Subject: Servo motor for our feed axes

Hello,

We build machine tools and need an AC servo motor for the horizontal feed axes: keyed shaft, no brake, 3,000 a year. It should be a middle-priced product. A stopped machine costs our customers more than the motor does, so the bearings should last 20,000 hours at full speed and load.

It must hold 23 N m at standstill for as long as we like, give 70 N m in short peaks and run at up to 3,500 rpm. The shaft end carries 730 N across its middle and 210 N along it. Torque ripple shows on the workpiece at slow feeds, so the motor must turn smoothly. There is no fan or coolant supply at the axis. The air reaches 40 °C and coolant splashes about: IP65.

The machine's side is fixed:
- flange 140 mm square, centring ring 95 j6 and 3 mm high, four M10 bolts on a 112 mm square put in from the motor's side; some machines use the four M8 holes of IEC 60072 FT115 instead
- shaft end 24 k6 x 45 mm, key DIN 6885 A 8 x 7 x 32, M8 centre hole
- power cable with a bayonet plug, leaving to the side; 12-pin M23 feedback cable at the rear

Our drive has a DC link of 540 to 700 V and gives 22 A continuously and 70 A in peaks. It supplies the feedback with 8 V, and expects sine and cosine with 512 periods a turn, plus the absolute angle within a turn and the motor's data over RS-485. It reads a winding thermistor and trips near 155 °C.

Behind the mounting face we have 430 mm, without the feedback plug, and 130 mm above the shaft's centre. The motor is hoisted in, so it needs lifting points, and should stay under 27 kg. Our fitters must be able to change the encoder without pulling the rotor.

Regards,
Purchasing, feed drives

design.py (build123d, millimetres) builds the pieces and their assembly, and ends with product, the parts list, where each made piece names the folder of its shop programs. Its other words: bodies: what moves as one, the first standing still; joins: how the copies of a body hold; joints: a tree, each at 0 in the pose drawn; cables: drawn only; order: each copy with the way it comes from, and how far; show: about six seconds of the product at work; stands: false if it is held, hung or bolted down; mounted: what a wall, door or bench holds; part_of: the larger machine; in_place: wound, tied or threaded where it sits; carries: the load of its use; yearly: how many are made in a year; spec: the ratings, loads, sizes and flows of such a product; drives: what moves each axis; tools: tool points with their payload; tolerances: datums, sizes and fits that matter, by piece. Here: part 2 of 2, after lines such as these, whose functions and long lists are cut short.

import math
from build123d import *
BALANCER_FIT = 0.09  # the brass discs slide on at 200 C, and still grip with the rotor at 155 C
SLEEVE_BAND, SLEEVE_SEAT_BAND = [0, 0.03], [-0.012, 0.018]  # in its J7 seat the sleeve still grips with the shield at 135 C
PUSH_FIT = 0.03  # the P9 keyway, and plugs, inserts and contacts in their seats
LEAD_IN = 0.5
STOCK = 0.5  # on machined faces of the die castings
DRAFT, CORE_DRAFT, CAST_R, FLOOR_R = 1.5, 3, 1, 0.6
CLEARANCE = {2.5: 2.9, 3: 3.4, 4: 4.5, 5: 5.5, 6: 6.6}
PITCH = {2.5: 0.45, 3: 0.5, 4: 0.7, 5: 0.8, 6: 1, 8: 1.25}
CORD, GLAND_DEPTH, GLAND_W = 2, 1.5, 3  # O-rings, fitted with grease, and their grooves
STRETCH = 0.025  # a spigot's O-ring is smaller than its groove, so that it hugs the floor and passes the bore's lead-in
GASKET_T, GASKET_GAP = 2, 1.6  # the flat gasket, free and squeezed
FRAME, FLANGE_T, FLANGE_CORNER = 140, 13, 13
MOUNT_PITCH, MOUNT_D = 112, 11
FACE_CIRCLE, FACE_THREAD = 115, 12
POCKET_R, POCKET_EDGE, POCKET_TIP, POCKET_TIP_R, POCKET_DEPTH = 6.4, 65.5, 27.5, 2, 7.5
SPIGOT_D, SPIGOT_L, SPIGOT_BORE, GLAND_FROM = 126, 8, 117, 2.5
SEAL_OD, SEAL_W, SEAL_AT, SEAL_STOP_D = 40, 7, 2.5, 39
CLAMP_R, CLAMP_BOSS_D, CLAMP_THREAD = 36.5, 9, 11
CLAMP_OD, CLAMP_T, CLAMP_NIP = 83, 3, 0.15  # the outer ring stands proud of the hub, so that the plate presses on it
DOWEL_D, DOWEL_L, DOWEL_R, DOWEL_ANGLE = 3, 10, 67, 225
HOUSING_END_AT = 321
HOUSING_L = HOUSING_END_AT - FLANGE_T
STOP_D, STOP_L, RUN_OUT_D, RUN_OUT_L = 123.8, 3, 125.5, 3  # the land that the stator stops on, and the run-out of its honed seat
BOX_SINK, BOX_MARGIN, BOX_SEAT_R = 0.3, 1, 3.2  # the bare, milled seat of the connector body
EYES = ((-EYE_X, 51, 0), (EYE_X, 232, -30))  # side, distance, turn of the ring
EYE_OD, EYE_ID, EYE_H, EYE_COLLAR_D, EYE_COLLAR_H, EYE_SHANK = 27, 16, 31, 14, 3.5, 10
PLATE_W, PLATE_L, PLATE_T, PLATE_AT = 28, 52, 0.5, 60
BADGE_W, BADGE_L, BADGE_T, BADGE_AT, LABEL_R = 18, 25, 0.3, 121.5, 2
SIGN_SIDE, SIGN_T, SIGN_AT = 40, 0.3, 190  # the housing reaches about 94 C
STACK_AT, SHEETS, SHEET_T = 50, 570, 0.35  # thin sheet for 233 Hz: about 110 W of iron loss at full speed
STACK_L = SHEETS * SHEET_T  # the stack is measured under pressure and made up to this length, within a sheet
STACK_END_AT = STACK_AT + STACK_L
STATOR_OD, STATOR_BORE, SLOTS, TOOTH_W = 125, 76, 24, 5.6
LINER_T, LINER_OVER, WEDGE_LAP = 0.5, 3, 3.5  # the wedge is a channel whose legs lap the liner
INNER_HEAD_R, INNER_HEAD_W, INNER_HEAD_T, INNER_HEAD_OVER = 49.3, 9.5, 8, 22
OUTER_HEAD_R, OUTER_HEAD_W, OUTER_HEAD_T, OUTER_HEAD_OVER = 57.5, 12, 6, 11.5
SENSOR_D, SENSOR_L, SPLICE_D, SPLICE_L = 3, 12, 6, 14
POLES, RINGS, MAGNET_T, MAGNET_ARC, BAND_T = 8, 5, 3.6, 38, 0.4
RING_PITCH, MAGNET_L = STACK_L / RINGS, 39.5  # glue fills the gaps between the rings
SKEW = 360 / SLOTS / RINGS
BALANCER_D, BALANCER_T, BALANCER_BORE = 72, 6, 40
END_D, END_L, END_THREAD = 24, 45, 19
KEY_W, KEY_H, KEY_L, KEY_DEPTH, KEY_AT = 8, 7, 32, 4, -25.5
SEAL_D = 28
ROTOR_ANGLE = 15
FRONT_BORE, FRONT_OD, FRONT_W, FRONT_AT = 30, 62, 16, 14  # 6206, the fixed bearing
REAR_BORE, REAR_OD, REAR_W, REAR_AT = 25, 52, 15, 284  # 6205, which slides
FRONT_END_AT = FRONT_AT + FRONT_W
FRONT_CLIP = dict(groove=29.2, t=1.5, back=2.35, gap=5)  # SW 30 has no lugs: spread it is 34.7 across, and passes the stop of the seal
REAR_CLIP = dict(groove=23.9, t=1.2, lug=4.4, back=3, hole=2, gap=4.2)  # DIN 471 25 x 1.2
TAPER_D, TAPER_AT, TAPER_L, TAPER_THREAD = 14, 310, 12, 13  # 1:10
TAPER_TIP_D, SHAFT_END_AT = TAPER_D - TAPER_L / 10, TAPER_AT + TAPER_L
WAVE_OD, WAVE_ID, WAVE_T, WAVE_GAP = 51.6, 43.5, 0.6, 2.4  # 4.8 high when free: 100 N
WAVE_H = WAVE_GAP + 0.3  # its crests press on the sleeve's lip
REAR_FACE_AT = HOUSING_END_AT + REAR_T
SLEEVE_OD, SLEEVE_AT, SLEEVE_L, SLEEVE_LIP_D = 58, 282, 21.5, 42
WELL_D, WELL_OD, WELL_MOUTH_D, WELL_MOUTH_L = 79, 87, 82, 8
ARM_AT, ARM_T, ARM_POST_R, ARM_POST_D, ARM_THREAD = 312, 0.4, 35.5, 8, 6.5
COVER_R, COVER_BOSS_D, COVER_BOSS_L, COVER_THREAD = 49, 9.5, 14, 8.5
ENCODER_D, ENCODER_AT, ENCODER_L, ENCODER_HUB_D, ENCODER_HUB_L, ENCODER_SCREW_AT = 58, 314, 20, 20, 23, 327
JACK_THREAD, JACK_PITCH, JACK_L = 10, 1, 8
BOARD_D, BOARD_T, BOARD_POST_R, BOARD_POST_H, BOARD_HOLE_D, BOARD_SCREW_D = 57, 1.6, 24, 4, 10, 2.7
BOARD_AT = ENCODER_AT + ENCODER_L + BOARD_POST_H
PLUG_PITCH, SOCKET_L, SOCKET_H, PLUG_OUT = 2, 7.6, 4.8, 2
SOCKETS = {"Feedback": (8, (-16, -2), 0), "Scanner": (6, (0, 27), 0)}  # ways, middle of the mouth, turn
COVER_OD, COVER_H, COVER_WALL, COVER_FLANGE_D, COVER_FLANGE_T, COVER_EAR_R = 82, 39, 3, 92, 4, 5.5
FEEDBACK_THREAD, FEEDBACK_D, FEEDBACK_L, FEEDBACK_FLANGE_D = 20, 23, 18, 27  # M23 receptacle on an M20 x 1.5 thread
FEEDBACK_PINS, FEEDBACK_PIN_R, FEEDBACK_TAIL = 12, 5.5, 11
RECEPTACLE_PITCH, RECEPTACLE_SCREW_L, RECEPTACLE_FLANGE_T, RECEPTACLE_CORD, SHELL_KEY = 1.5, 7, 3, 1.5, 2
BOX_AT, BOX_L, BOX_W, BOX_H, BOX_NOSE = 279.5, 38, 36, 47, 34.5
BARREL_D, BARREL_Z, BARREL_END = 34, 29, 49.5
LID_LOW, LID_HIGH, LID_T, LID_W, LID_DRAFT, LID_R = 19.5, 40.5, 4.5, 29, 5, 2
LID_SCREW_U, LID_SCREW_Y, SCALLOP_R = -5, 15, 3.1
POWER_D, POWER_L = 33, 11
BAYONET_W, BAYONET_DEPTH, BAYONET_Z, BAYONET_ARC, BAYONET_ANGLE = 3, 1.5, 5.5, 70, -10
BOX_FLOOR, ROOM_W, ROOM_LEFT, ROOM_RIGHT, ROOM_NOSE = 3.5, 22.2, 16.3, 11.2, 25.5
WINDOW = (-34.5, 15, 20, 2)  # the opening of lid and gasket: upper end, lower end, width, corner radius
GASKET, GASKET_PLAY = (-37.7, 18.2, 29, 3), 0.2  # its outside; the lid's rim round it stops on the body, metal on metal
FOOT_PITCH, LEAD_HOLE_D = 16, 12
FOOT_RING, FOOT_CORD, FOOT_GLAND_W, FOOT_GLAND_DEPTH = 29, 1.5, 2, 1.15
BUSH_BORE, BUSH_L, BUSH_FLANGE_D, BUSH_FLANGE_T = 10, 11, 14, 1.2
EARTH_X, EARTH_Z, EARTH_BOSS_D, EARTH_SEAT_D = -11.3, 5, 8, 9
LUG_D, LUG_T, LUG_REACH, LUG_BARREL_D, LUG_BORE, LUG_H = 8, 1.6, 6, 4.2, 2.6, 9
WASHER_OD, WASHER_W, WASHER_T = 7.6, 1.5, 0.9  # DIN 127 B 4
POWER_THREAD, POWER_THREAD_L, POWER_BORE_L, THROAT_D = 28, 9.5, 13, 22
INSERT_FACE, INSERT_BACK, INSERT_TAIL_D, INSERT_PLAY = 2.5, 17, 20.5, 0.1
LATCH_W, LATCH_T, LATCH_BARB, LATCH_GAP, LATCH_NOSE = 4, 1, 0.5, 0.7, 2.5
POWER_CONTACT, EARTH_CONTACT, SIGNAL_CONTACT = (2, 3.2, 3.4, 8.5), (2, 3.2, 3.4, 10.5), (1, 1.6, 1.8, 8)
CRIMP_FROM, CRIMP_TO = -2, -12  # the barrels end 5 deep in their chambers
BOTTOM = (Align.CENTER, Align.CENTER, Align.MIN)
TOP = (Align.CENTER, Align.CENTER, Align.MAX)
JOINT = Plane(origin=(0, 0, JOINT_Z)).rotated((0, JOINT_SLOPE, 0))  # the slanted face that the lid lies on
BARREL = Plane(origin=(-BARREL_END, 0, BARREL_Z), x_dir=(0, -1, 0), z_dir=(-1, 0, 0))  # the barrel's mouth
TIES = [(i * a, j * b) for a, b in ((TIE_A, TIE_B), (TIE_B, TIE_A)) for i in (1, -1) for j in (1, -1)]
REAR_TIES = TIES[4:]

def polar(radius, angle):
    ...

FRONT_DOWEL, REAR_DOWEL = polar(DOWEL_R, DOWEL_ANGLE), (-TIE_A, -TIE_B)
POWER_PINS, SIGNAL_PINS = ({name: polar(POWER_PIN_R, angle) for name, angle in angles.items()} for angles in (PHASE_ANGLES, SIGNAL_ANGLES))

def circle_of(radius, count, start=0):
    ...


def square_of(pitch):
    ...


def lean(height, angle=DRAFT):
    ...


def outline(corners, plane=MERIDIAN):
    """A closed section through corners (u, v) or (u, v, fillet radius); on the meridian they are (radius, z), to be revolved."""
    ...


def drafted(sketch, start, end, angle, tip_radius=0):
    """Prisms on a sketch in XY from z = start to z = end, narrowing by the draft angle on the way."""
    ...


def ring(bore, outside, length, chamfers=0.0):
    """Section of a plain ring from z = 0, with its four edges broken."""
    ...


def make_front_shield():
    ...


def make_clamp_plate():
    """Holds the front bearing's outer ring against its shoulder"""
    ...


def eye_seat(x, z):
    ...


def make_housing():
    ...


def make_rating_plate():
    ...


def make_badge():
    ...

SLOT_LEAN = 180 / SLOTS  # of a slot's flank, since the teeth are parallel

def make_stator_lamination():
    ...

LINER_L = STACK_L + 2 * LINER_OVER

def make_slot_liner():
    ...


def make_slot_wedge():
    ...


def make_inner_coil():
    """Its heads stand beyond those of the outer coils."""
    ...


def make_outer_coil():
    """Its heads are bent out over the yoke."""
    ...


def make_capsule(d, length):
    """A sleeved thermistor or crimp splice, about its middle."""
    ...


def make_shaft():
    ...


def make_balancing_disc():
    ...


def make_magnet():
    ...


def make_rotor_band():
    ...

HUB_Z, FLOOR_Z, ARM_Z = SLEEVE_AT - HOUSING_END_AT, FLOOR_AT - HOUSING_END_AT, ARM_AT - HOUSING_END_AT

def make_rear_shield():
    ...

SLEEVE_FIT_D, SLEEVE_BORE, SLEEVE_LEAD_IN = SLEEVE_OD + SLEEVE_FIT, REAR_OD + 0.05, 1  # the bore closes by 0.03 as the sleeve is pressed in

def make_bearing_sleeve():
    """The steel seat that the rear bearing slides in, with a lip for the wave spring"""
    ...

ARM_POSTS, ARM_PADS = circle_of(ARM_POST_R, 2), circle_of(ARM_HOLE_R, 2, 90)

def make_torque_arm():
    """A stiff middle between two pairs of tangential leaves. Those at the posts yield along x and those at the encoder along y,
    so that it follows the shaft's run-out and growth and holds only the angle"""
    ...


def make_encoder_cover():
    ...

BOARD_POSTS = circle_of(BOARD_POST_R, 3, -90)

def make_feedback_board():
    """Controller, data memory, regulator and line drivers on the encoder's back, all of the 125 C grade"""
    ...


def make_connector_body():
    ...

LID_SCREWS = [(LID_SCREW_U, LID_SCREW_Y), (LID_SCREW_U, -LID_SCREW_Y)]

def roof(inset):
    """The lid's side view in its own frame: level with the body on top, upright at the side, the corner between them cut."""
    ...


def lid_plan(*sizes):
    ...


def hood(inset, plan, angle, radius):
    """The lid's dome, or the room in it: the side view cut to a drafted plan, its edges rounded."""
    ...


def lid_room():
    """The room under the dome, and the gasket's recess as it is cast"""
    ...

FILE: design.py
def connector_lid_casting():
    plan, side, room = lid_plan(-LID_HIGH, LID_LOW, BOX_W, LID_R), roof(0), lid_room()
    dome = hood(0, lid_plan(-2 * LID_HIGH, 2 * LID_LOW, LID_W, LID_R), LID_DRAFT, LID_R)
    with BuildPart() as casting:
        add(drafted(plan, 0, LID_T, CORE_DRAFT))
        extrude(side, amount=BOX_W, both=True, mode=Mode.INTERSECT)
        add(dome)
        add(drafted(plan, 0, BOX_W, CORE_DRAFT), mode=Mode.INTERSECT)
        add(drafted(plan, 0, -STOCK, CORE_DRAFT))
        add(room, mode=Mode.SUBTRACT)
        with Locations([(u, y, LID_T) for u, y in LID_SCREWS]):
            Cone(SCALLOP_R, SCALLOP_R + lean(BOX_H, 1), BOX_H, align=BOTTOM, mode=Mode.SUBTRACT)
    return casting.part


def make_connector_lid():
    casting, recess = connector_lid_casting(), lid_plan(*GASKET, GASKET_PLAY)
    with BuildPart() as lid:
        add(casting)
        split(bisect_by=Plane.XY, keep=Keep.TOP)
        extrude(recess, amount=GASKET_GAP, dir=(0, 0, 1), mode=Mode.SUBTRACT)
        with Locations(LID_SCREWS):
            Hole(CLEARANCE[3] / 2, LID_T + 1)
    return lid.part


def make_lid_gasket():
    """Glued into the lid's recess; it passes inside the two screws"""
    rim, window = lid_plan(*GASKET), lid_plan(*WINDOW)
    with BuildPart() as gasket:
        with BuildSketch():
            add(rim)
            add(window, mode=Mode.SUBTRACT)
            with Locations(LID_SCREWS):
                Circle(CLEARANCE[3] / 2, mode=Mode.SUBTRACT)
        extrude(amount=GASKET_T)
    return gasket.part


def make_lead_bush():
    """Keeps the leads off the edges of the hole in the housing"""
    bore, r = BUSH_BORE / 2, LEAD_HOLE_D / 2 - 0.05
    with BuildPart() as bush:
        revolve(outline([(r, 0), (BUSH_FLANGE_D / 2, 0), (BUSH_FLANGE_D / 2 - lean(BUSH_FLANGE_T), BUSH_FLANGE_T), (bore, BUSH_FLANGE_T, 0.6),
                         (bore - lean(BUSH_L, 0.5), -BUSH_L), (r - lean(BUSH_L, 0.5), -BUSH_L)]), Axis.Z)
    return bush.part


# ---------------------------------------------------------------- bought parts

def make_screw(d, length):
    """ISO 4762."""
    head, key = {2.5: (4.5, 2), 3: (5.5, 2.5), 4: (7, 3), 5: (8.5, 4), 6: (10, 5)}[d]
    tip = min(0.12 * d, 0.6)
    with BuildPart() as screw:
        revolve(outline([(0, -length), (d / 2 - tip, -length), (d / 2, tip - length), (d / 2, 0), (head / 2, 0), (head / 2, 0.9 * d), (0.45 * head, d), (0, d)]), Axis.Z)
        with BuildSketch(Plane.XY.offset(d)):
            RegularPolygon(key / 2, 6, major_radius=False)
        extrude(amount=-0.55 * d, mode=Mode.SUBTRACT)
    return screw.part


def make_dowel(d, length):
    """ISO 2338."""
    with BuildPart() as dowel:
        Cylinder(d / 2, length, align=BOTTOM)
        chamfer(dowel.edges().filter_by(GeomType.CIRCLE), d / 10)
    return dowel.part


def make_spring_washer():
    """Pressed flat, as under the tightened screw."""
    with BuildPart() as washer:
        revolve(ring(WASHER_OD - 2 * WASHER_W, WASHER_OD, WASHER_T), Axis.Z)
        with Locations(Location((WASHER_OD / 2, 0, WASHER_T / 2), (30, 0, 0))):
            Box(WASHER_OD / 2, 0.3, 4 * WASHER_T, mode=Mode.SUBTRACT)  # the slanting split
    return washer.part


def make_bearing_rings(bore, outside, width):
    """The balls, the cage and the shields are drawn as one with the outer ring"""
    race, pitch, ball = bore + 0.32 * (outside - bore), (bore + outside) / 4, 0.15 * (outside - bore)
    with BuildPart() as inner:
        revolve(ring(bore, race, width), Axis.Z)
        with Locations((0, 0, width / 2)):
            Torus(pitch, ball + 0.05, mode=Mode.SUBTRACT)
    with BuildPart() as outer:
        revolve(ring(race + 0.6, outside, width, 0.3), Axis.Z)
        with Locations((0, 0, width / 2)):
            Torus(pitch, ball)
    return inner.part, outer.part


def make_circlip(groove, t, lug, back, hole, gap):
    """DIN 471, sprung into its groove."""
    inner, wide = groove / 2, 2 * hole
    across = (gap + wide) / 2
    with BuildPart() as clip:
        with BuildSketch() as flat:
            with Locations((0, 0.2 * back)):
                Circle(inner + 0.8 * back)
            with Locations((-across, -0.6 * inner), (across, -0.6 * inner)):
                Rectangle(wide, inner + lug, align=(Align.CENTER, Align.MAX))
            Circle(inner + lug, mode=Mode.INTERSECT)
            Circle(inner, mode=Mode.SUBTRACT)
            Rectangle(gap, inner + 2 * lug, align=(Align.CENTER, Align.MAX), mode=Mode.SUBTRACT)
            fillet(flat.vertices(), 0.15 * back)
            down = math.sqrt((inner + lug - hole) ** 2 - across**2)
            with Locations((-across, -down), (across, -down)):
                Circle(hole / 2, mode=Mode.SUBTRACT)
        extrude(amount=t)
    return clip.part


def make_snap_ring(groove, t, back, gap):
    """Of flat wire; pliers open it by its slanting ends."""
    with BuildPart() as clip:
        with BuildSketch():
            Circle(groove / 2 + back)
            Circle(groove / 2, mode=Mode.SUBTRACT)
            with Locations((0, -(groove + back) / 2)):
                Trapezoid(gap + back, 2 * back, 63, rotation=180, mode=Mode.SUBTRACT)
        extrude(amount=t)
    return clip.part


def make_wave_spring():
    wave = (WAVE_H - WAVE_T) / 2
    rims = [Edge.make_spline([(*polar(d / 2, a), wave + wave * math.cos(math.radians(3 * a))) for a in range(0, 360, 10)], periodic=True) for d in (WAVE_ID, WAVE_OD)]
    with BuildPart() as spring:
        extrude(Face.make_surface_from_curves(*rims), amount=WAVE_T, dir=(0, 0, 1))
    return spring.part


def make_shaft_seal():
    r, room, w = SEAL_D / 2, (SEAL_OD - SEAL_D) / 2, SEAL_W
    case = [(0.93, 0), (1, 0.1), (1, 0.9), (0.93, 1), (0.76, 1), (0.72, 0.95), (0.72, 0.28)]
    lip = [(0.3, 0.28), (0.25, 0.42), (0.3, 0.56), (0.3, 0.76), (0.36, 0.8), (0.36, 0.88), (0.3, 0.95), (0.23, 0.95), (-0.03, 0.72), (0.205, 0.28), (0.22, 0)]
    with BuildPart() as seal:
        revolve(outline([(r + a * room, b * w) for a, b in case] + [(r + a * w, b * w) for a, b in lip]), Axis.Z)
        with Locations((0, 0, 0.66 * w)):
            Torus(r + 0.34 * w, 0.07 * w)  # garter spring
    return seal.part


def make_o_ring(bore, cord=CORD):
    with BuildPart() as o_ring:
        Torus((bore + cord) / 2, cord / 2)
    return o_ring.part


def make_key():
    with BuildPart() as key:
        with BuildSketch():
            SlotOverall(KEY_L, KEY_W)
        extrude(amount=KEY_H)
        chamfer(key.faces().sort_by(Axis.Z)[0].edges() + key.faces().sort_by(Axis.Z)[-1].edges(), 0.3)
    return key.part


def make_lifting_eye():
    wire, collar = (EYE_OD - EYE_ID) / 2, EYE_COLLAR_D / 2
    with BuildPart() as eye:
        revolve(outline([(0, -EYE_SHANK), (2.4, -EYE_SHANK), (3, 0.6 - EYE_SHANK), (3, 0), (collar, 0), (collar, EYE_COLLAR_H, 1), (wire / 3, EYE_H - EYE_OD + wire / 2), (0, EYE_H - EYE_OD + wire / 2)]), Axis.Z)
        with Locations(Location((0, 0, EYE_H - EYE_OD / 2), (90, 0, 0))):
            Torus((EYE_OD - wire) / 2, wire / 2)
    return eye.part


def make_warning_sign():
    """Hot surface, ISO 7010 W017."""
    with BuildPart() as sign:
        with BuildSketch() as flat:
            RegularPolygon(SIGN_SIDE / math.sqrt(3), 3, rotation=90)
            fillet(flat.vertices(), LABEL_R)
        extrude(amount=SIGN_T)
    return sign.part


def make_earth_lug():
    """A tube lug bent upright."""
    with BuildPart() as lug:
        with BuildSketch():
            Circle(LUG_D / 2)
            with Locations((LUG_REACH / 2, 0)):
                SlotCenterToCenter(LUG_REACH, LUG_BARREL_D)
            Circle(4.3 / 2, mode=Mode.SUBTRACT)
        extrude(amount=LUG_T)
        with Locations((LUG_REACH, 0, 0)):
            Cylinder(LUG_BARREL_D / 2, LUG_H, align=BOTTOM)
        with Locations((LUG_REACH, 0, LUG_H)):
            Hole(LUG_BORE / 2, LUG_H - 2)
    return lug.part


def make_encoder_body():
    """z = 0 on its front face; pads for the torque arm in front, posts for the board behind."""
    pad = ENCODER_AT - ARM_AT - ARM_T
    with BuildPart() as body:
        revolve(ring(ENCODER_HUB_D + 0.1, ENCODER_D, ENCODER_L, LEAD_IN), Axis.Z)
        with Locations([(x, y, -pad) for x, y in ARM_PADS]):
            Cylinder(ARM_POST_D / 2, pad, align=BOTTOM)
            Hole(3 / 2, 8)
        with Locations([(x, y, ENCODER_L + BOARD_POST_H) for x, y in BOARD_POSTS]):
            Cylinder(2.5, BOARD_POST_H, align=TOP)
            Hole(2.5 / 2, 7)
    return body.part


HUB_FLOOR, HUB_SEAT = SHAFT_END_AT + 1 - ENCODER_AT, ENCODER_SCREW_AT - ENCODER_AT


def make_encoder_hub():
    """z = 0 on the encoder's front face; the taper bore is 1:10. Behind the M5 screw's head is an M10 x 1 thread,
    in which a jack screw bears on the loosened screw and draws the hub off."""
    nose = TAPER_AT + 1 - ENCODER_AT
    with BuildPart() as hub:
        revolve(outline([((TAPER_D - 0.1) / 2, nose), (ENCODER_HUB_D / 2, nose), (ENCODER_HUB_D / 2, ENCODER_HUB_L), (JACK_THREAD / 2, ENCODER_HUB_L), (JACK_THREAD / 2, HUB_SEAT),
                         (CLEARANCE[5] / 2, HUB_SEAT), (CLEARANCE[5] / 2, HUB_FLOOR), ((TAPER_TIP_D - 0.1) / 2, HUB_FLOOR)]), Axis.Z)
    return hub.part


def plug_width(ways):
    return PLUG_PITCH * ways + 0.6


def make_plug(ways, tight=PUSH_FIT):
    """A keyed crimp housing that points along y, with the socket's mouth at y = 0."""
    with BuildPart() as plug:
        with Locations((0, PLUG_OUT, 0.7)):
            Box(plug_width(ways) + tight, PLUG_OUT + SOCKET_L - 2, SOCKET_H - 1.4, align=(Align.CENTER, Align.MAX, Align.MIN))
            Box(PLUG_PITCH, PLUG_OUT + SOCKET_L - 2, SOCKET_H - 0.7, align=(Align.CENTER, Align.MAX, Align.MIN))
    return plug.part


def make_socket(ways):
    plug = make_plug(ways, 0)
    with BuildPart() as socket:
        Box(plug_width(ways) + 1.3, SOCKET_L, SOCKET_H, align=(Align.CENTER, Align.MAX, Align.MIN))
        add(plug, mode=Mode.SUBTRACT)
    return socket.part


def insert_d(thread):
    return thread - 5


def gland_bore(thread):
    return thread + 1


def make_receptacle_shell(thread, d, length, flange_d):
    """z = 0 on the flange's seat, which has an O-ring groove; the cable's plug goes on from +z."""
    bore, mouth, seal, t = insert_d(thread) / 2, thread / 2 - 0.5, gland_bore(thread) / 2, RECEPTACLE_FLANGE_T
    groove = [(seal - 0.25, 0), (seal - 0.25, 0.75 * RECEPTACLE_CORD), (seal + RECEPTACLE_CORD + 0.25, 0.75 * RECEPTACLE_CORD), (seal + RECEPTACLE_CORD + 0.25, 0)]
    with BuildPart() as shell:
        revolve(outline([(bore, -RECEPTACLE_SCREW_L), (thread / 2 - 1, -RECEPTACLE_SCREW_L), (thread / 2, 1 - RECEPTACLE_SCREW_L), (thread / 2, 0), *groove,
                         (flange_d / 2, 0), (flange_d / 2, t), (d / 2 - 0.8, t), (d / 2 - 0.8, t + 1), (d / 2, t + 1.5), (d / 2, length - 0.6), (d / 2 - 0.6, length),
                         (mouth, length), (mouth, 1), (bore, 1)]), Axis.Z)
        with Locations((0, mouth, 1)):
            Box(SHELL_KEY, SHELL_KEY, length - 2, align=BOTTOM)  # keys the insert and the plug
    return shell.part


def make_power_shell():
    """Three bayonet tracks lock the cable's plug."""
    shell, floor = make_receptacle_shell(POWER_THREAD, POWER_D, POWER_L, BARREL_D), POWER_D / 2 - BAYONET_DEPTH
    entry = math.degrees(BAYONET_W / floor)
    with BuildPart() as track:
        for length, arc in ((BAYONET_W, BAYONET_ARC), (POWER_L, entry)):
            with BuildSketch(Plane.XZ):
                with Locations((floor, BAYONET_Z)):
                    Rectangle(2 * BAYONET_DEPTH, length, align=Align.MIN)
            revolve(axis=Axis.Z, revolution_arc=arc)
    with BuildPart() as receptacle:
        add(shell)
        with PolarLocations(0, 3, BAYONET_ANGLE):
            add(track.part, mode=Mode.SUBTRACT)
    return receptacle.part


POWER_CONTACTS = [*((place, POWER_CONTACT) for place in POWER_PINS.values()), ((0, 0), EARTH_CONTACT), *((place, SIGNAL_CONTACT) for place in SIGNAL_PINS.values())]


def make_power_insert():
    """It takes its crimped contacts outside the motor, each in a closed chamber, and is then pushed into the shell from the front,
    along the key, until its collar stops and its two latches catch behind the shell"""
    r, collar, catch = (insert_d(POWER_THREAD) - INSERT_PLAY) / 2, (POWER_THREAD - 1 - INSERT_PLAY) / 2, -RECEPTACLE_SCREW_L
    nose, tail = catch - LATCH_NOSE, INSERT_TAIL_D / 2
    with BuildPart() as latch:
        revolve(outline([(r - LATCH_T, 0), (r, 0), (r, catch), (r + LATCH_BARB, catch), (r + LATCH_BARB, catch - LEAD_IN), (r - LEAD_IN, nose), (r - LATCH_T, nose)]), Axis.Z)
        Box(2 * POWER_D, LATCH_W, 2 * INSERT_BACK, mode=Mode.INTERSECT)
    with BuildPart() as insert:
        revolve(outline([(0, INSERT_FACE), (collar, INSERT_FACE), (collar, 1), (r, 1), (r, catch), (tail, nose), (tail, LEAD_IN - INSERT_BACK),
                         (tail - LEAD_IN, -INSERT_BACK), (0, -INSERT_BACK)]), Axis.Z)
        with PolarLocations(r - LATCH_T - LATCH_GAP, 2):
            Box(POWER_D, LATCH_W + 2 * LATCH_GAP, INSERT_BACK, align=(Align.MIN, Align.CENTER, Align.MAX), mode=Mode.SUBTRACT)
        add(latch.part)
        with Locations((0, collar, 1)):
            Box(SHELL_KEY + 2 * INSERT_PLAY, SHELL_KEY + 2 * INSERT_PLAY, INSERT_FACE, align=BOTTOM, mode=Mode.SUBTRACT)
        for place, (pin, _, chamber, _) in POWER_CONTACTS:
            with Locations((*place, CRIMP_FROM)):
                Cylinder((pin - PUSH_FIT) / 2, INSERT_BACK, mode=Mode.SUBTRACT)
                Cylinder(chamber / 2, INSERT_BACK, align=TOP, mode=Mode.SUBTRACT)
    return insert.part


def make_crimp_contact(pin, barrel, _, tip):
    with BuildPart() as contact:
        revolve(outline([(0, CRIMP_TO), (barrel / 2, CRIMP_TO), (barrel / 2, CRIMP_FROM), (pin / 2, CRIMP_FROM), (pin / 2, tip, 0.4 * pin), (0, tip)]), Axis.Z)
    return contact.part


def make_receptacle_insert(thread, pins):
    with BuildPart() as insert:
        with BuildSketch(Plane.XY.offset(1)):
            Circle((insert_d(thread) + PUSH_FIT) / 2)
            for place, d in pins:
                with Locations(place):
                    Circle((d - PUSH_FIT) / 2, mode=Mode.SUBTRACT)
        extrude(amount=-(RECEPTACLE_SCREW_L + 3))
    return insert.part


def make_contact(d, length, tail):
    with BuildPart() as contact:
        revolve(outline([(0, -tail), (d / 2, -tail), (d / 2, length, 0.4 * d), (0, length)]), Axis.Z)
    return contact.part


# ---------------------------------------------------------------- places

AXIS_Z = FRAME / 2
MOTOR = Plane(origin=(0, 0, AXIS_Z), x_dir=(-1, 0, 0), z_dir=(0, 1, 0)).location
ROTOR = MOTOR * Rot(Z=ROTOR_ANGLE)
BOX = Pos(0, BOX_AT, FRAME - BOX_SINK)
POWER = BOX * BARREL.location
FEEDBACK = MOTOR * Pos(Z=REAR_FACE_AT + COVER_H)
FLIP = Rot(X=180)
STACK_MIDDLE = STACK_AT + STACK_L / 2
COIL_STEP = 2 * 360 / SLOTS
FEEDBACK_CONTACTS = [(place, 1) for place in circle_of(FEEDBACK_PIN_R, FEEDBACK_PINS - 3) + circle_of(FEEDBACK_PIN_R / 3, 3)]


def at(z, angle=0.0, frame=MOTOR):
    return frame * Pos(Z=z) * Rot(Z=angle)


def socket_place(name):
    _, mouth, turn = SOCKETS[name]
    return at(BOARD_AT + BOARD_T) * Pos(*mouth) * Rot(Z=turn)


MAGNET_PLACES = [at(STACK_AT + (k + 0.5) * RING_PITCH - MAGNET_L / 2, pole * 360 / POLES + (k - RINGS // 2) * SKEW, ROTOR) for k in range(RINGS) for pole in range(POLES)]
INNER_HEAD_END = STACK_END_AT + INNER_HEAD_OVER + INNER_HEAD_T / 2
OUTER_HEAD_END = STACK_END_AT + OUTER_HEAD_OVER + OUTER_HEAD_W / 2
SENSOR = at(INNER_HEAD_END + SENSOR_D / 2, 6 * COIL_STEP) * Pos(X=INNER_HEAD_R) * Rot(X=90)
SPLICE = at(INNER_HEAD_END + SPLICE_D / 2, 10 * COIL_STEP) * Pos(X=INNER_HEAD_R) * Rot(X=90)


# ---------------------------------------------------------------- wiring

LEAD_D, LINK_D, SENSOR_LEAD_D = 3.2, 2.6, 1.2
# a loop in each lead gives the 60 that it takes to load the insert in front of the shell: its radius in the motor, its angle, and its drift outward
LOOP_R, LOOPS = 10, {"U": (45.8, 25, 3.5), "V": (49.5, 116, -3.5), "W": (53.5, 62, -3.5), "T1": (56.5, 140, -1.5), "T2": (53.5, 140, -1.5)}
# coils are counted round the stator, the even ones being inner coils: those of a phase in series, its place in the bush, its colour
PHASES = {"U": ((0, 3, 6, 9), (-1.2, 2.2), "red"), "V": ((4, 1, 10, 7), (2.6, 0), "white"), "W": ((2, 5, 8, 11), (-1.2, -2.2), "blue")}
LINK_TRACKS = {"U": (56.5, 3), "V": (59.5, 3), "W": (58, 5.5)}  # radius, and height over the outer heads
SENSOR_LEADS = {"T1": (1.7, 3.5), "T2": (1.7, -3.5)}


def way(frame, point, direction):
    start, end = (frame * Pos(*point)).position, (frame * Pos(*point) * Pos(*direction)).position
    return ["frame", [round(v, 2) for v in start], [round(v, 3) for v in (end - start).normalized()]]


def round_way(radius, angle, z, sense, outward=0.0, rearward=0.0):
    return way(at(z, angle), (radius, 0, 0), (outward, sense, rearward))


def track(radius, start, end, z):
    steps = math.ceil(abs(end - start) / 30)
    return [round_way(radius, start + (end - start) * k / steps, z, math.copysign(1, end - start)) for k in range(steps + 1)]


def loop(name, z, sense):
    """One turn that stands rearward from the level z."""
    radius, angle, drift = LOOPS[name]
    turns = [math.radians(90 * k) for k in range(5)]
    return [way(at(z, angle), (radius + drift * turn / math.tau, sense * LOOP_R * math.sin(turn), LOOP_R * (1 - math.cos(turn))),
                (drift / math.tau, sense * LOOP_R * math.cos(turn), LOOP_R * math.sin(turn))) for turn in turns]


def on_coil(coil, angle, sense, d, leaving):
    """Where a wire leaves or enters a coil's rear head."""
    rise = 0.25 if leaving else -0.25
    if coil % 2:
        return round_way(OUTER_HEAD_R, angle, OUTER_HEAD_END + d / 2, sense, 0, rise)
    return round_way(INNER_HEAD_R + (INNER_HEAD_W + d) / 2, angle, INNER_HEAD_END - INNER_HEAD_T / 2, sense, rise, 0)


def from_receptacle(pin, spot):
    """From a contact's tail, round a bend under the lid and down through the bush."""
    (across, up), (x, y), bend = pin, spot, 13
    return [way(POWER, (across, up, CRIMP_TO), (0, 0, -1)), way(BOX, (x - bend, -across, BARREL_Z + up), (1, 0, 0)),
            way(BOX, (x, y, BARREL_Z + up - bend), (0, 0, -1)), way(BOX, (x, y, BOX_FLOOR - BUSH_L + 1), (0, 0, -1))]


def phase_cables(phase):
    coils, spot, colour = PHASES[phase]
    radius, height = LINK_TRACKS[phase]
    first = coils[0] * COIL_STEP
    sense, level = math.copysign(1, first - 90), max(BOX_AT + spot[1], INNER_HEAD_END + LEAD_D / 2 + 0.5)
    radius_in, loop_angle, _ = LOOPS[phase]
    lead = from_receptacle(POWER_PINS[phase], spot)
    lead += track(radius_in, 90 + sense * math.degrees((SPIGOT_D / 2 - radius_in) / radius_in), loop_angle, level)[:-1] + loop(phase, level, sense)
    lead.append(round_way(INNER_HEAD_R, first + 15 * sense, INNER_HEAD_END + LEAD_D / 2, sense, 0, -0.1))
    cables = [(LEAD_D, colour, lead)]
    for a, b in zip(coils, coils[1:]):
        turn = ((b - a) * COIL_STEP + 180) % 360 - 180
        start, end, sense = a * COIL_STEP, a * COIL_STEP + turn, math.copysign(1, turn)
        run = track(radius, start + 25 * sense, end - 25 * sense, OUTER_HEAD_END + height)
        cables.append((LINK_D, colour, [on_coil(a, start + 4 * sense, sense, LINK_D, True), *run, on_coil(b, end - 4 * sense, sense, LINK_D, False)]))
    start, splice = coils[-1] * COIL_STEP, 10 * COIL_STEP
    sense, side = math.copysign(1, splice - start), {"U": -1, "V": 1, "W": 0}[phase]
    star = [on_coil(coils[-1], start - 18 * sense, sense, LINK_D, True), round_way(OUTER_HEAD_R - 1, start, INNER_HEAD_END + 1, sense, -0.3, 0.4)]
    if abs(splice - start) > COIL_STEP:
        star += track(INNER_HEAD_R + 2, start + 25 * sense, splice - 30 * sense, INNER_HEAD_END + SPLICE_D / 2)
    return cables + [(LINK_D, colour, star + [way(SPLICE, (side, 0, sense * SPLICE_L / 2), (0, 0, -sense))])]


def sensor_cable(name):
    spot = SENSOR_LEADS[name]
    side, level = math.copysign(0.6, spot[1]), max(BOX_AT + spot[1], INNER_HEAD_END + 1)
    return SENSOR_LEAD_D, "yellow", [*from_receptacle(SIGNAL_PINS[name], spot), round_way(LOOPS[name][0], 104, level, 1), *loop(name, level, 1),
                                     way(SENSOR, (side, 0, SENSOR_L / 2), (0, 0, -1))]


def earth_cable():
    """Its lug is screwed down after the insert is in."""
    top = (EARTH_X + LUG_REACH, 0, EARTH_Z + LUG_H)
    bend = BARREL_Z - top[2]
    return 3, "green", [way(BOX, top, (0, 0, 1)), way(BOX, (top[0] - bend, 0, BARREL_Z), (-1, 0, 0)), way(POWER, (0, 0, CRIMP_TO), (0, 0, 1))]


def feedback_cable():
    """One loose turn over the board lets the cover come off far enough to unplug it."""
    board, bend, loop = at(BOARD_AT), 10, 16
    level = REAR_FACE_AT + COVER_H - FEEDBACK_TAIL - BOARD_AT - bend
    return 3, "grey", [way(socket_place("Feedback"), (0, PLUG_OUT, SOCKET_H / 2), (0, 1, 0)), way(board, (0, loop, level - 2), (1, 0, 0.1)), way(board, (loop, -2, level), (0, -1, 0)),
                       way(board, (-bend / 2, -2 * bend - 2, level), (-1, 0, 0)), way(board, (-2 * bend, -bend, level), (0, 1, 0)), way(board, (-bend, 0, level), (1, 0, 0)),
                       way(FEEDBACK, (0, 0, -FEEDBACK_TAIL), (0, 0, 1))]


def scanner_cable():
    bend, plug = 5.5, socket_place("Scanner") * Pos(0, PLUG_OUT, SOCKET_H / 2)
    return 1.5, "black", [way(plug, (0, 0, -2 * bend), (0, 1, 0)), way(plug, (0, bend, -bend), (0, 0, 1)), way(plug, (0, 0, 0), (0, -1, 0))]


if __name__ == "__main__":
    stator_lamination = make_stator_lamination()
    liner, wedge, inner_coil, outer_coil = make_slot_liner(), make_slot_wedge(), make_inner_coil(), make_outer_coil()
    magnet, balancing_disc, eye, dowel = make_magnet(), make_balancing_disc(), make_lifting_eye(), make_dowel(DOWEL_D, DOWEL_L)
    front_inner, front_outer = make_bearing_rings(FRONT_BORE, FRONT_OD, FRONT_W)
    rear_inner, rear_outer = make_bearing_rings(REAR_BORE, REAR_OD, REAR_W)
    shield_ring = make_o_ring(SPIGOT_D - 2 * GLAND_DEPTH)
    m6x20, m4x12, m4x10, m3x10, m3x6, m25x6 = (make_screw(*size) for size in ((6, 20), (4, 12), (4, 10), (3, 10), (3, 6), (2.5, 6)))
    power_contact, signal_contact = make_crimp_contact(*POWER_CONTACT), make_crimp_contact(*SIGNAL_CONTACT)
    feedback_contact = make_contact(1, FEEDBACK_L - 6, FEEDBACK_TAIL)
    gland = GLAND_FROM + GLAND_W / 2

    assembly = Compound(children=[
        at(FLANGE_T) * make_housing(),  # Housing-1
        MOTOR * make_front_shield(),  # Front shield-1
        at(HOUSING_END_AT) * make_rear_shield(),  # Rear shield-1
        at(SLEEVE_AT) * make_bearing_sleeve(),  # Bearing sleeve-1
        at(FRONT_END_AT) * make_clamp_plate(),  # Clamp plate-1
        at(REAR_FACE_AT) * make_encoder_cover(),  # Encoder cover-1
        *[at(POCKET_DEPTH) * Pos(*place) * FLIP * m6x20 for place in TIES],  # Flange screw
        *[at(REAR_FACE_AT) * Pos(*place) * m6x20 for place in REAR_TIES],  # Rear screw
        *[at(FRONT_END_AT + CLAMP_T) * Pos(*place) * m4x12 for place in circle_of(CLAMP_R, 4)],  # Clamp screw
        *[at(REAR_FACE_AT + COVER_FLANGE_T) * Pos(*place) * m4x10 for place in circle_of(COVER_R, 4, 45)],  # Cover screw
        *[at(z - DOWEL_L / 2) * Pos(*place) * dowel for place, z in ((FRONT_DOWEL, FLANGE_T), (REAR_DOWEL, HOUSING_END_AT))],  # Dowel
        *[at(z) * shield_ring for z in (FLANGE_T + gland, HOUSING_END_AT - gland)],  # Shield O-ring
        at(REAR_FACE_AT - gland + LEAD_IN) * make_o_ring(WELL_MOUTH_D - 2 * GLAND_DEPTH),  # Cover O-ring-1
        at(SEAL_AT) * make_shaft_seal(),  # Shaft seal-1
        *[MOTOR * eye_seat(x, z).location * Rot(Z=turn) * eye for x, z, turn in EYES],  # Lifting eye
        Pos(0, PLATE_AT, FRAME) * make_rating_plate(),  # Rating plate-1
        Pos(0, BADGE_AT, FRAME) * make_badge(),  # Badge-1
        Pos(0, SIGN_AT, FRAME) * make_warning_sign(),  # Warning sign-1

        *[at(STACK_AT + k * SHEET_T) * stator_lamination for k in range(SHEETS)],  # Stator lamination
        *[at(STACK_AT - LINER_OVER, (2 * k + 1) * SLOT_LEAN) * liner for k in range(SLOTS)],  # Slot liner
        *[at(STACK_AT - LINER_OVER, (2 * k + 1) * SLOT_LEAN) * wedge for k in range(SLOTS)],  # Slot wedge
        *[at(STACK_MIDDLE, 2 * k * COIL_STEP) * inner_coil for k in range(SLOTS // 4)],  # Inner coil
        *[at(STACK_MIDDLE, (2 * k + 1) * COIL_STEP) * outer_coil for k in range(SLOTS // 4)],  # Outer coil
        SENSOR * make_capsule(SENSOR_D, SENSOR_L),  # Thermistor-1
        SPLICE * make_capsule(SPLICE_D, SPLICE_L),  # Star point splice-1

        ROTOR * make_shaft(),  # Shaft-1
        ROTOR * Plane.ZX.offset(END_D / 2 - KEY_DEPTH).location * Pos(X=KEY_AT) * make_key(),  # Key-1
        *[at(z, 0, ROTOR) * balancing_disc for z in (STACK_AT - BALANCER_T, STACK_END_AT)],  # Balancing disc
        *[place * magnet for place in MAGNET_PLACES],  # Magnet
        at(STACK_AT, 0, ROTOR) * make_rotor_band(),  # Rotor band-1
        at(FRONT_AT) * front_inner,  # Front bearing inner ring-1
        at(FRONT_AT) * front_outer,  # Front bearing outer ring-1
        at(REAR_AT) * rear_inner,  # Rear bearing inner ring-1
        at(REAR_AT) * rear_outer,  # Rear bearing outer ring-1
        at(FRONT_AT - FRONT_CLIP["t"], 0, ROTOR) * make_snap_ring(**FRONT_CLIP),  # Front circlip-1
        at(REAR_AT + REAR_W, 0, ROTOR) * make_circlip(**REAR_CLIP),  # Rear circlip-1
        at(REAR_AT + REAR_W) * make_wave_spring(),  # Wave spring-1

        at(ENCODER_AT) * make_encoder_body(),  # Encoder body-1
        at(ENCODER_AT, 0, ROTOR) * make_encoder_hub(),  # Encoder hub-1
        at(ENCODER_SCREW_AT, 0, ROTOR) * make_screw(5, 16),  # Encoder screw-1
        at(ARM_AT) * make_torque_arm(),  # Torque arm-1
        *[at(ARM_AT) * Pos(*place) * FLIP * m3x6 for place in ARM_PADS],  # Arm screw
        *[at(ARM_AT + ARM_T) * Pos(*place) * m3x6 for place in ARM_POSTS],  # Arm screw
        at(BOARD_AT) * make_feedback_board(),  # Feedback board-1
        *[at(BOARD_AT + BOARD_T) * Pos(*place) * m25x6 for place in BOARD_POSTS],  # Board screw
        socket_place("Feedback") * make_socket(SOCKETS["Feedback"][0]),  # Feedback socket-1
        socket_place("Feedback") * make_plug(SOCKETS["Feedback"][0]),  # Feedback plug-1
        socket_place("Scanner") * make_socket(SOCKETS["Scanner"][0]),  # Scanner socket-1
        socket_place("Scanner") * make_plug(SOCKETS["Scanner"][0]),  # Scanner plug-1
        FEEDBACK * make_receptacle_shell(FEEDBACK_THREAD, FEEDBACK_D, FEEDBACK_L, FEEDBACK_FLANGE_D),  # Feedback receptacle-1
        FEEDBACK * make_receptacle_insert(FEEDBACK_THREAD, FEEDBACK_CONTACTS),  # Feedback insert-1
        *[FEEDBACK * Pos(*place) * feedback_contact for place, _ in FEEDBACK_CONTACTS],  # Feedback contact

        FEEDBACK * Pos(Z=0.375 * RECEPTACLE_CORD) * make_o_ring(gland_bore(FEEDBACK_THREAD), RECEPTACLE_CORD),  # Feedback O-ring-1

        BOX * make_connector_body(),  # Connector body-1
        BOX * JOINT.location * make_connector_lid(),  # Connector lid-1
        BOX * Pos(Z=FOOT_GLAND_DEPTH / 2) * make_o_ring(FOOT_RING, FOOT_CORD),  # Foot O-ring-1
        BOX * JOINT.location * Pos(Z=GASKET_GAP - GASKET_T) * make_lid_gasket(),  # Lid gasket-1
        BOX * Pos(Z=BOX_FLOOR) * make_lead_bush(),  # Lead bush-1
        *[BOX * Pos(*place, BOX_FLOOR) * m3x10 for place in square_of(FOOT_PITCH)],  # Foot screw
        *[BOX * JOINT.location * Pos(*place, LID_T) * m3x10 for place in LID_SCREWS],  # Lid screw
        BOX * Pos(EARTH_X, 0, EARTH_Z) * make_earth_lug(),  # Earth lug-1
        BOX * Pos(EARTH_X, 0, EARTH_Z + LUG_T) * make_spring_washer(),  # Earth washer-1
        BOX * Pos(EARTH_X, 0, EARTH_Z + LUG_T + WASHER_T) * make_screw(4, 14),  # Earth screw-1
        POWER * make_power_shell(),  # Power receptacle-1
        POWER * make_power_insert(),  # Power insert-1
        POWER * make_crimp_contact(*EARTH_CONTACT),  # Earth contact-1
        *[POWER * Pos(*place) * power_contact for place in POWER_PINS.values()],  # Power contact
        *[POWER * Pos(*place) * signal_contact for place in SIGNAL_PINS.values()],  # Signal contact
        POWER * Pos(Z=0.375 * RECEPTACLE_CORD) * make_o_ring(gland_bore(POWER_THREAD), RECEPTACLE_CORD),  # Power O-ring-1
    ])


def copies(name, count, first=1):
    return [f"{name}-{k}" for k in range(first, first + count)]


def made(folder, material, finish, **more):
    return {"folder": folder, "material": material, "finish": finish, **more}


def bought(name, material, finish, grams, **more):
    return {"bought": name, "material": material, "finish": finish, "grams": grams, **more}


def thread(male, d, start, end, pitch=None):
    return {"male": male, "d": d, "pitch": pitch or PITCH[d], "from": list(start), "to": list(end)}


def put(names, direction, travel):
    return {"put": [names] if isinstance(names, str) else names, "from": [round(v, 4) for v in direction], "travel": travel}


FRONT, REAR, UP, DOWN, LEFT, RIGHT = (0, -1, 0), (0, 1, 0), (0, 0, 1), (0, 0, -1), (-1, 0, 0), (1, 0, 0)
STATOR_SHEETS = copies("Stator lamination", SHEETS)
BONDED = (math.ceil(RUN_OUT_L / SHEET_T), SHEETS - 1)  # the first sheet beyond the run-out, and the last
LINERS, WEDGES, MAGNETS = copies("Slot liner", SLOTS), copies("Slot wedge", SLOTS), copies("Magnet", POLES * RINGS)
COILS = [f"{'Outer' if k % 2 else 'Inner'} coil-{k // 2 + 1}" for k in range(SLOTS // 2)]
FEEDBACK_UNIT = ["Feedback receptacle-1", "Feedback insert-1", *copies("Feedback contact", FEEDBACK_PINS)]
CRIMP_PINS = [*copies("Power contact", len(POWER_PINS)), "Earth contact-1", *copies("Signal contact", len(SIGNAL_PINS))]
BLACK = "#3c3b3a paint"
WIRE = "enamelled copper wire 1.0 mm, class F: 4 in hand, 11 turns, heads taped with glass"
ENCODER = "optical sine-cosine encoder 58 mm, 512 periods, absolute in one turn over I2C, 1:10 taper hub with an M10 x 1 push-off thread, 5 V"
FEEDBACK_RECEPTACLE = "M23 signal receptacle, 12 pins, 60 V 7 A, IP65, M20 x 1.5 rear thread"
GREASE = "polyurea ester grease for 160 C"
FRONT_BEARING = f"deep-groove ball bearing 6206-2Z C3, 30 x 62 x 16, {GREASE}"
REAR_BEARING = f"deep-groove ball bearing 6205-2Z C3, 25 x 52 x 15, {GREASE}"


def screw(size):
    return {"bought": f"ISO4762 {size}", "finish": "blackened steel"}


def o_ring(bore, cord=CORD):
    return {"bought": f"ORING {bore:g}x{cord:g}", "material": "rubber FKM", "finish": "black rubber"}


def spigot_o_ring(d):
    return o_ring(round((d - 2 * GLAND_DEPTH) / (1 + STRETCH)))


def seat_band(d, z, size):
    return {"at": [d / 2, 0, z], "size": size}


def rear_thread(d):
    return [thread(True, d, (0, 0, -RECEPTACLE_SCREW_L), (0, 0, 0), RECEPTACLE_PITCH)]


product = {
    "name": "AC servo motor, 140 mm flange, 23 N m",
    "yearly": 3000,
    "pieces": {
        "Housing": made("housing", "aluminium 6063-T6", BLACK),
        "Front shield": made("front_shield", "aluminium A380", "aluminium"),
        "Rear shield": made("rear_shield", "aluminium A380", BLACK),
        "Bearing sleeve": made("bearing_sleeve", "steel C45", "bright steel"),
        "Clamp plate": made("clamp_plate", "structural steel S355", "zinc steel"),
        "Encoder cover": made("encoder_cover", "aluminium A380", BLACK),
        "Rating plate": made("rating_plate", "aluminium 5052-H32", "#1e1e20 paint"),
        "Badge": made("badge", "PET", "#3aa5c0 plastic"),
        "Stator lamination": made("stator_lamination", "electrical steel M270-35A", "grey steel"),
        "Slot liner": made("slot_liner", "PPSU", "#e0c388 plastic"),
        "Slot wedge": made("slot_wedge", "PPSU", "#e0c388 plastic"),
        "Shaft": made("shaft", "steel C45", "bright steel"),
        "Balancing disc": made("balancing_disc", "brass C360", "brass"),
        "Torque arm": made("torque_arm", "stainless spring steel 301", "stainless steel", flexible=True),
        "Feedback board": made("feedback_board", "FR4", "green"),
        "Connector body": made("connector_body", "aluminium A380", BLACK),
        "Connector lid": made("connector_lid", "aluminium A380", BLACK),
        "Lid gasket": made("lid_gasket", "rubber FKM", "black rubber"),
        "Lead bush": made("lead_bush", "PPS-GF40", "black plastic"),
        "Inner coil": bought(WIRE, "copper", "copper", 175),
        "Outer coil": bought(f"{WIRE} and bent out", "copper", "copper", 175),
        "Thermistor": bought("NTC winding thermistor in a sleeve, 3 x 12, trips the drive at 155 C", "plastic", "yellow plastic", 0.5),
        "Star point splice": bought("crimp splice 10 mm2 in a glass sleeve", "copper", "white plastic", 2),
        "Magnet": bought("NdFeB arc magnet N38SH, R33 x 3.6 x 39.5, 38 degrees", "neodymium", "nickel", 24.6),
        "Rotor band": bought("glass banding tape with epoxy, 0.2 x 20, two layers", "glass fibre", "#d8cf9a plastic", 35),
        "Front bearing inner ring": bought(FRONT_BEARING, "bearing steel 100Cr6", "bright steel", 60),
        "Front bearing outer ring": bought(FRONT_BEARING, "bearing steel 100Cr6", "bright steel", 140),
        "Rear bearing inner ring": bought(REAR_BEARING, "bearing steel 100Cr6", "bright steel", 40),
        "Rear bearing outer ring": bought(REAR_BEARING, "bearing steel 100Cr6", "bright steel", 90),
        "Front circlip": bought("shaft circlip without lugs, snap ring SW 30 x 1.5, groove 29.2 x 1.6", "spring steel", "blackened spring steel", 2.6, flexible=True),
        "Rear circlip": bought("shaft circlip DIN 471 25 x 1.2, groove 23.9 x 1.3", "spring steel", "blackened spring steel", 1.9, flexible=True),
        "Wave spring": bought("wave spring washer for bearing 6205, 51.6 x 43.5 x 0.6, 4.8 high when free, 100 N", "spring steel", "bright steel", 2.85, flexible=True),
        "Shaft seal": bought("rotary shaft seal 28 x 40 x 7, type A, fkm", "rubber FKM", "black rubber", 10),
        "Key": bought("parallel key DIN6885 A 8 x 7 x 32, steel C45", "steel C45", "#8a806c steel", 13),
        "Warning sign": bought("hot-surface warning label ISO 7010 W017, triangle of 40, polyester for 150 C", "PET", "yellow plastic", 0.3),
        "Lifting eye": bought("lifting eye M6, ring 27 x 16, 70 kg, forged steel C15E", "forged steel C15E", BLACK, 24, threads=[thread(True, 6, (0, 0, -EYE_SHANK), (0, 0, 0))]),
        "Encoder body": bought(ENCODER, "aluminium", "aluminium", 130, threads=[
            *[thread(False, 3, (x, y, ARM_AT + ARM_T - ENCODER_AT), (x, y, 6)) for x, y in ARM_PADS],
            *[thread(False, 2.5, (x, y, BOARD_AT - ENCODER_AT), (x, y, BOARD_AT - ENCODER_AT - 7)) for x, y in BOARD_POSTS]]),
        "Encoder hub": bought(ENCODER, "stainless steel", "bright steel", 40, threads=[thread(False, JACK_THREAD, (0, 0, ENCODER_HUB_L), (0, 0, ENCODER_HUB_L - JACK_L), JACK_PITCH)]),
        "Feedback socket": bought("keyed board socket, 8 ways, 2 mm pitch, side entry, 130 C", "PA6-GF30 V0", "white plastic", 0.6),
        "Feedback plug": bought("keyed crimp plug, 8 ways, 2 mm pitch, 130 C", "PA6-GF30 V0", "white plastic", 0.5),
        "Scanner socket": bought("keyed board socket, 6 ways, 2 mm pitch, side entry, 130 C", "PA6-GF30 V0", "white plastic", 0.5),
        "Scanner plug": bought("keyed crimp plug, 6 ways, 2 mm pitch, 130 C", "PA6-GF30 V0", "white plastic", 0.4),
        "Feedback receptacle": bought(FEEDBACK_RECEPTACLE, "brass, nickel plated", "nickel", 32, threads=rear_thread(FEEDBACK_THREAD)),
        "Feedback insert": bought(FEEDBACK_RECEPTACLE, "PBT-GF30 V0", "black plastic", 2.5),
        "Feedback contact": bought(FEEDBACK_RECEPTACLE, "brass, gold plated", "gold", 0.15),
        "Power receptacle": bought("receptacle shell with bayonet, IP65, M28 x 1.5 rear thread", "brass, nickel plated", "nickel", 40, threads=rear_thread(POWER_THREAD)),
        "Power insert": bought("latching connector insert, 3 + PE + 4 pins, 630 V 30 A", "PBT-GF30 V0", "black plastic", 9),
        "Power contact": bought("crimp pin 2 mm for 2.5 mm2, 30 A", "brass, gold plated", "gold", 0.7),
        "Earth contact": bought("leading crimp pin 2 mm for 2.5 mm2, 30 A", "brass, gold plated", "gold", 0.8),
        "Signal contact": bought("crimp pin 1 mm for 0.25 mm2, 7 A", "brass, gold plated", "gold", 0.2),
        "Earth lug": bought("bare ring terminal 2.5 mm2, M4, bent 90 degrees", "copper, tinned", "tin", 1.2),
        "Earth washer": bought("spring lock washer M4, DIN 127 B, 4.1 x 7.6 x 0.9", "zinc steel", "zinc steel", 0.2),
        "Shield O-ring": spigot_o_ring(SPIGOT_D),
        "Cover O-ring": spigot_o_ring(WELL_MOUTH_D),
        "Feedback O-ring": o_ring(gland_bore(FEEDBACK_THREAD), RECEPTACLE_CORD),
        "Power O-ring": o_ring(gland_bore(POWER_THREAD), RECEPTACLE_CORD),
        "Foot O-ring": o_ring(FOOT_RING, FOOT_CORD),
        "Dowel": {"bought": f"ISO2338 {DOWEL_D}x{DOWEL_L}"},
        "Flange screw": screw("M6x20"), "Rear screw": screw("M6x20"), "Clamp screw": screw("M4x12"), "Cover screw": screw("M4x10"),
        "Encoder screw": screw("M5x16"), "Arm screw": screw("M3x6"), "Board screw": screw("M2.5x6"),
        "Foot screw": screw("M3x10"), "Lid screw": screw("M3x10"), "Earth screw": screw("M4x14"),
    },
    "bodies": {
        "frame": ["Housing-1"],
        "rotor": ["Shaft-1", "Key-1", *MAGNETS, "Rotor band-1", "Balancing disc-1", "Balancing disc-2", "Front bearing inner ring-1",
                  "Rear bearing inner ring-1", "Front circlip-1", "Rear circlip-1", "Encoder hub-1", "Encoder screw-1"],
    },
    "joins": [
        *[[a, b, "weld"] for a, b in zip(STATOR_SHEETS, STATOR_SHEETS[1:])],  # laser seams along the six grooves
        *[[STATOR_SHEETS[k], "Housing-1", "glue"] for k in BONDED],  # the whole welded stack is bonded in, not these sheets alone
        *[[liner, STATOR_SHEETS[SHEETS // 2], "glue"] for liner in LINERS],  # the varnish bonds each liner to every sheet, and to its coil and wedge
        *[[part[(2 * k + side) % SLOTS], coil, "glue"] for k, coil in enumerate(COILS) for side in (1, -2) for part in (LINERS, WEDGES)],
        ["Thermistor-1", COILS[6], "glue"], ["Star point splice-1", COILS[10], "glue"],  # laced on, then varnished
        *[[magnet, part, "glue"] for magnet in MAGNETS for part in ("Shaft-1", "Rotor band-1")],
        *[[part, "Shaft-1", "press"] for part in ("Balancing disc-1", "Balancing disc-2", "Front bearing inner ring-1", "Rear bearing inner ring-1", "Key-1")],
        ["Shaft seal-1", "Front shield-1", "press"], ["Bearing sleeve-1", "Rear shield-1", "press"],
        *[[pin, "Housing-1", "press"] for pin in copies("Dowel", 2)],
        # thread-locking compound
        ["Encoder screw-1", "Shaft-1", "glue"], *[[clamp, "Front shield-1", "glue"] for clamp in copies("Clamp screw", 4)],
        *[[arm, held, "glue"] for arm, held in zip(copies("Arm screw", 4), ["Encoder body-1"] * 2 + ["Rear shield-1"] * 2)],
        ["Rating plate-1", "Housing-1", "glue"], ["Badge-1", "Housing-1", "glue"], ["Warning sign-1", "Housing-1", "glue"], ["Lead bush-1", "Connector body-1", "glue"], ["Lid gasket-1", "Connector lid-1", "glue"],
        *[[f"{name} socket-1", "Feedback board-1", "solder"] for name in SOCKETS],
        *[[f"{name} plug-1", f"{name} socket-1", "press"] for name in SOCKETS],  # a friction latch, which lets go by hand
        *[[part, "Feedback insert-1", "press"] for part in FEEDBACK_UNIT if part != "Feedback insert-1"],
        *[[pin, "Power insert-1", "press"] for pin in CRIMP_PINS],  # each is also held by a clip in its chamber
        ["Power insert-1", "Power receptacle-1", "snap"],
    ],
    "joints": [{"name": "rotor", "type": "hinge", "on": "frame", "moves": "rotor", "at": [0, FRONT_AT + FRONT_W / 2, AXIS_Z], "axis": list(REAR)}],
    "drives": [{"joint": "rotor", "by": [COILS[0], MAGNETS[0]], "rated": 23, "peak": 70, "speed": 3500 * 6, "brake": False}],
    "tools": [{"on": "Shaft-1", "at": [0, -END_L / 2, AXIS_Z], "payload_kg": 74}],
    # Supply: the drive's inverter, DC link 540 to 700 V; with warm magnets 20 A at standstill and 62 A peak, on 2.5 mm2 leads U, V and W to the star winding.
    # Earth: the leading contact PE to a lug on the connector body's spot-faced boss. The body's milled foot lies on the housing's milled seat,
    # the lid's milled rim on its joint face and the shell in its thread; all these faces are masked against paint.
    # Thermistor: contacts T1 and T2 to the drive's trip input. B1 and B2 are spare: no brake.
    # Feedback: 8 V, 0.15 A from the drive through the M23 receptacle to the board, which gives the encoder 5 V and returns sine and cosine;
    # the absolute angle and the motor's data come back over an RS-485 pair.
    # Fuses, the current limit, the stop button and the torque cut-off belong to the drive, in its cabinet.
    "cables": [{"d": d, "finish": f"{colour} plastic", "through": ways} for d, colour, ways in (
        *[cable for phase in PHASES for cable in phase_cables(phase)], *map(sensor_cable, SENSOR_LEADS), earth_cable(), feedback_cable(), scanner_cable())],
    "order": [
        {"group": "rotor", "steps": [
            {"put": ["Shaft-1"]}, put("Balancing disc-1", FRONT, 100), put("Balancing disc-2", REAR, 80),
            *[put(magnet, Plane(place).x_dir, 5) for magnet, place in zip(MAGNETS, MAGNET_PLACES)],
            {"put": ["Rotor band-1"], "in_place": "wound"}, put(["Rear bearing inner ring-1", "Rear bearing outer ring-1"], REAR, 45), put("Rear circlip-1", REAR, 30)]},
        {"group": "drive end", "steps": [
            {"put": ["Front shield-1"]}, put("Shield O-ring-1", REAR, 20), put(["Front bearing inner ring-1", "Front bearing outer ring-1"], REAR, 25),
            put("Clamp plate-1", REAR, 10), put(copies("Clamp screw", 4), REAR, 20), put("@rotor", REAR, 90), put("Front circlip-1", FRONT, 65), put("Shaft seal-1", FRONT, 60)]},
        {"group": "rear end", "steps": [
            {"put": ["Rear shield-1"]}, put("Bearing sleeve-1", FRONT, 30), put("Shield O-ring-2", FRONT, 45), put("Wave spring-1", FRONT, 30)]},
        {"group": "encoder", "steps": [
            {"put": ["Encoder body-1", "Encoder hub-1"]}, put("Torque arm-1", FRONT, 10), put(copies("Arm screw", 2), FRONT, 12)]},
        {"group": "board", "steps": [{"put": ["Feedback board-1"]}, put([f"{name} socket-1" for name in SOCKETS], REAR, 10)]},
        {"group": "cover", "steps": [
            {"put": ["Encoder cover-1"]}, put("Cover O-ring-1", FRONT, 15), put("Feedback O-ring-1", REAR, 10), put(FEEDBACK_UNIT, REAR, 20)]},
        {"group": "connector", "steps": [{"put": ["Connector body-1"]}, put("Foot O-ring-1", DOWN, 10), put("Power O-ring-1", LEFT, 10), put("Power receptacle-1", LEFT, 25)]},
        {"group": "insert", "steps": [{"put": ["Power insert-1"]}, put(CRIMP_PINS, RIGHT, 30)]},
        {"group": "lid", "steps": [{"put": ["Connector lid-1"]}, put("Lid gasket-1", -JOINT.z_dir, 5)]},
        # the stator is stacked, lined and wound; it stands on a long arbor, which guides the warm housing down and holds the bore true to its seats while the epoxy sets
        {"put": STATOR_SHEETS[:1]}, *[put(sheet, REAR, 1) for sheet in STATOR_SHEETS[1:]], put(LINERS, REAR, LINER_L + 5),
        # an inserter draws the coils in through the slots' mouths and the wedges with them, in one stroke; the heads are formed afterwards
        put(WEDGES, REAR, LINER_L + 5), {"put": COILS[1::2], "in_place": "wound"}, {"put": COILS[::2], "in_place": "wound"},
        put(["Thermistor-1", "Star point splice-1"], REAR, 10),
        put("Housing-1", FRONT, 2 * HOUSING_L), put("Dowel-1", FRONT, 12), put("Dowel-2", REAR, 12),
        # while both ends are open, the leads are fed up through the bush and out of the shell, where their pins go into the insert;
        # the insert is pushed home, and the spare length is drawn back and laced to the coil heads in loops
        put("@connector", UP, 15), put(copies("Foot screw", 4), UP, 60), put("Lead bush-1", UP, 60), put("@insert", LEFT, 30),
        put("Earth lug-1", UP, 50), put("Earth washer-1", UP, 50), put("Earth screw-1", UP, 50),
        put("@lid", JOINT.z_dir, 15), put(copies("Lid screw", 2), JOINT.z_dir, 40),
        put("@drive end", FRONT, 320), put(copies("Flange screw", len(TIES)), FRONT, 35),
        put("@rear end", REAR, 50), put(copies("Rear screw", len(REAR_TIES)), REAR, 30),
        put("@encoder", REAR, 30), put("Encoder screw-1", REAR, 35), put(copies("Arm screw", 2, 3), REAR, 35),
        put("@board", REAR, 15), put(copies("Board screw", len(BOARD_POSTS)), REAR, 15),
        *[{"put": [f"{name} plug-1"], "path": [[0, 0, SOCKET_L - 1], [0, 15, 0]]} for name in SOCKETS],
        put("@cover", REAR, 35), put(copies("Cover screw", 4), REAR, 20),
        put(["Rating plate-1", "Badge-1", "Warning sign-1"], UP, 10),
        put(copies("Lifting eye", len(EYES)), UP, 40),
        put("Key-1", Plane(ROTOR).y_dir, 10),
    ],
    "show": [{"move": {"rotor": 720}, "seconds": 2}, {"move": {"rotor": 810}, "seconds": 0.7}, {"move": {"rotor": 900}, "seconds": 0.7}, {"move": {"rotor": 0}, "seconds": 2.6}],
    "stands": False, "mounted": ["Front shield-1"], "part_of": "machine tool feed axis",
    "carries": [{"on": ["Shaft-1"], "newtons": 730}],
    "tolerances": {
        "Shaft": {"features": [seat_band(BALANCER_BORE + BALANCER_FIT, z, "js6") for z in (STACK_AT - BALANCER_T / 2, STACK_END_AT + BALANCER_T / 2)]},
        "Balancing disc": {"features": [seat_band(BALANCER_BORE, BALANCER_T / 2, "H7")]},
        "Bearing sleeve": {"features": [seat_band(SLEEVE_FIT_D, SLEEVE_L / 2, SLEEVE_BAND)]},
        "Rear shield": {"features": [seat_band(SLEEVE_OD, HUB_Z + SLEEVE_L / 2, SLEEVE_SEAT_BAND)]},
    },
    "spec": {
        "grams": 24000,
        "volts": 400, "ip": 65, "mates": [["Front shield-1", f"PCD {FACE_CIRCLE}"], ["Front shield-1", f"holes {MOUNT_PITCH}"], ["Shaft-1", "M8"]],
        "loads": [{"joint": "rotor", "newton_metres": 70}, {"on": "Shaft-1", "newtons": 730, "way": [0, 0, -1], "at": [0, -END_L / 2, AXIS_Z]},
                  {"on": "Shaft-1", "newtons": 210, "way": list(REAR), "at": [0, -END_L, AXIS_Z]}],
    },
}
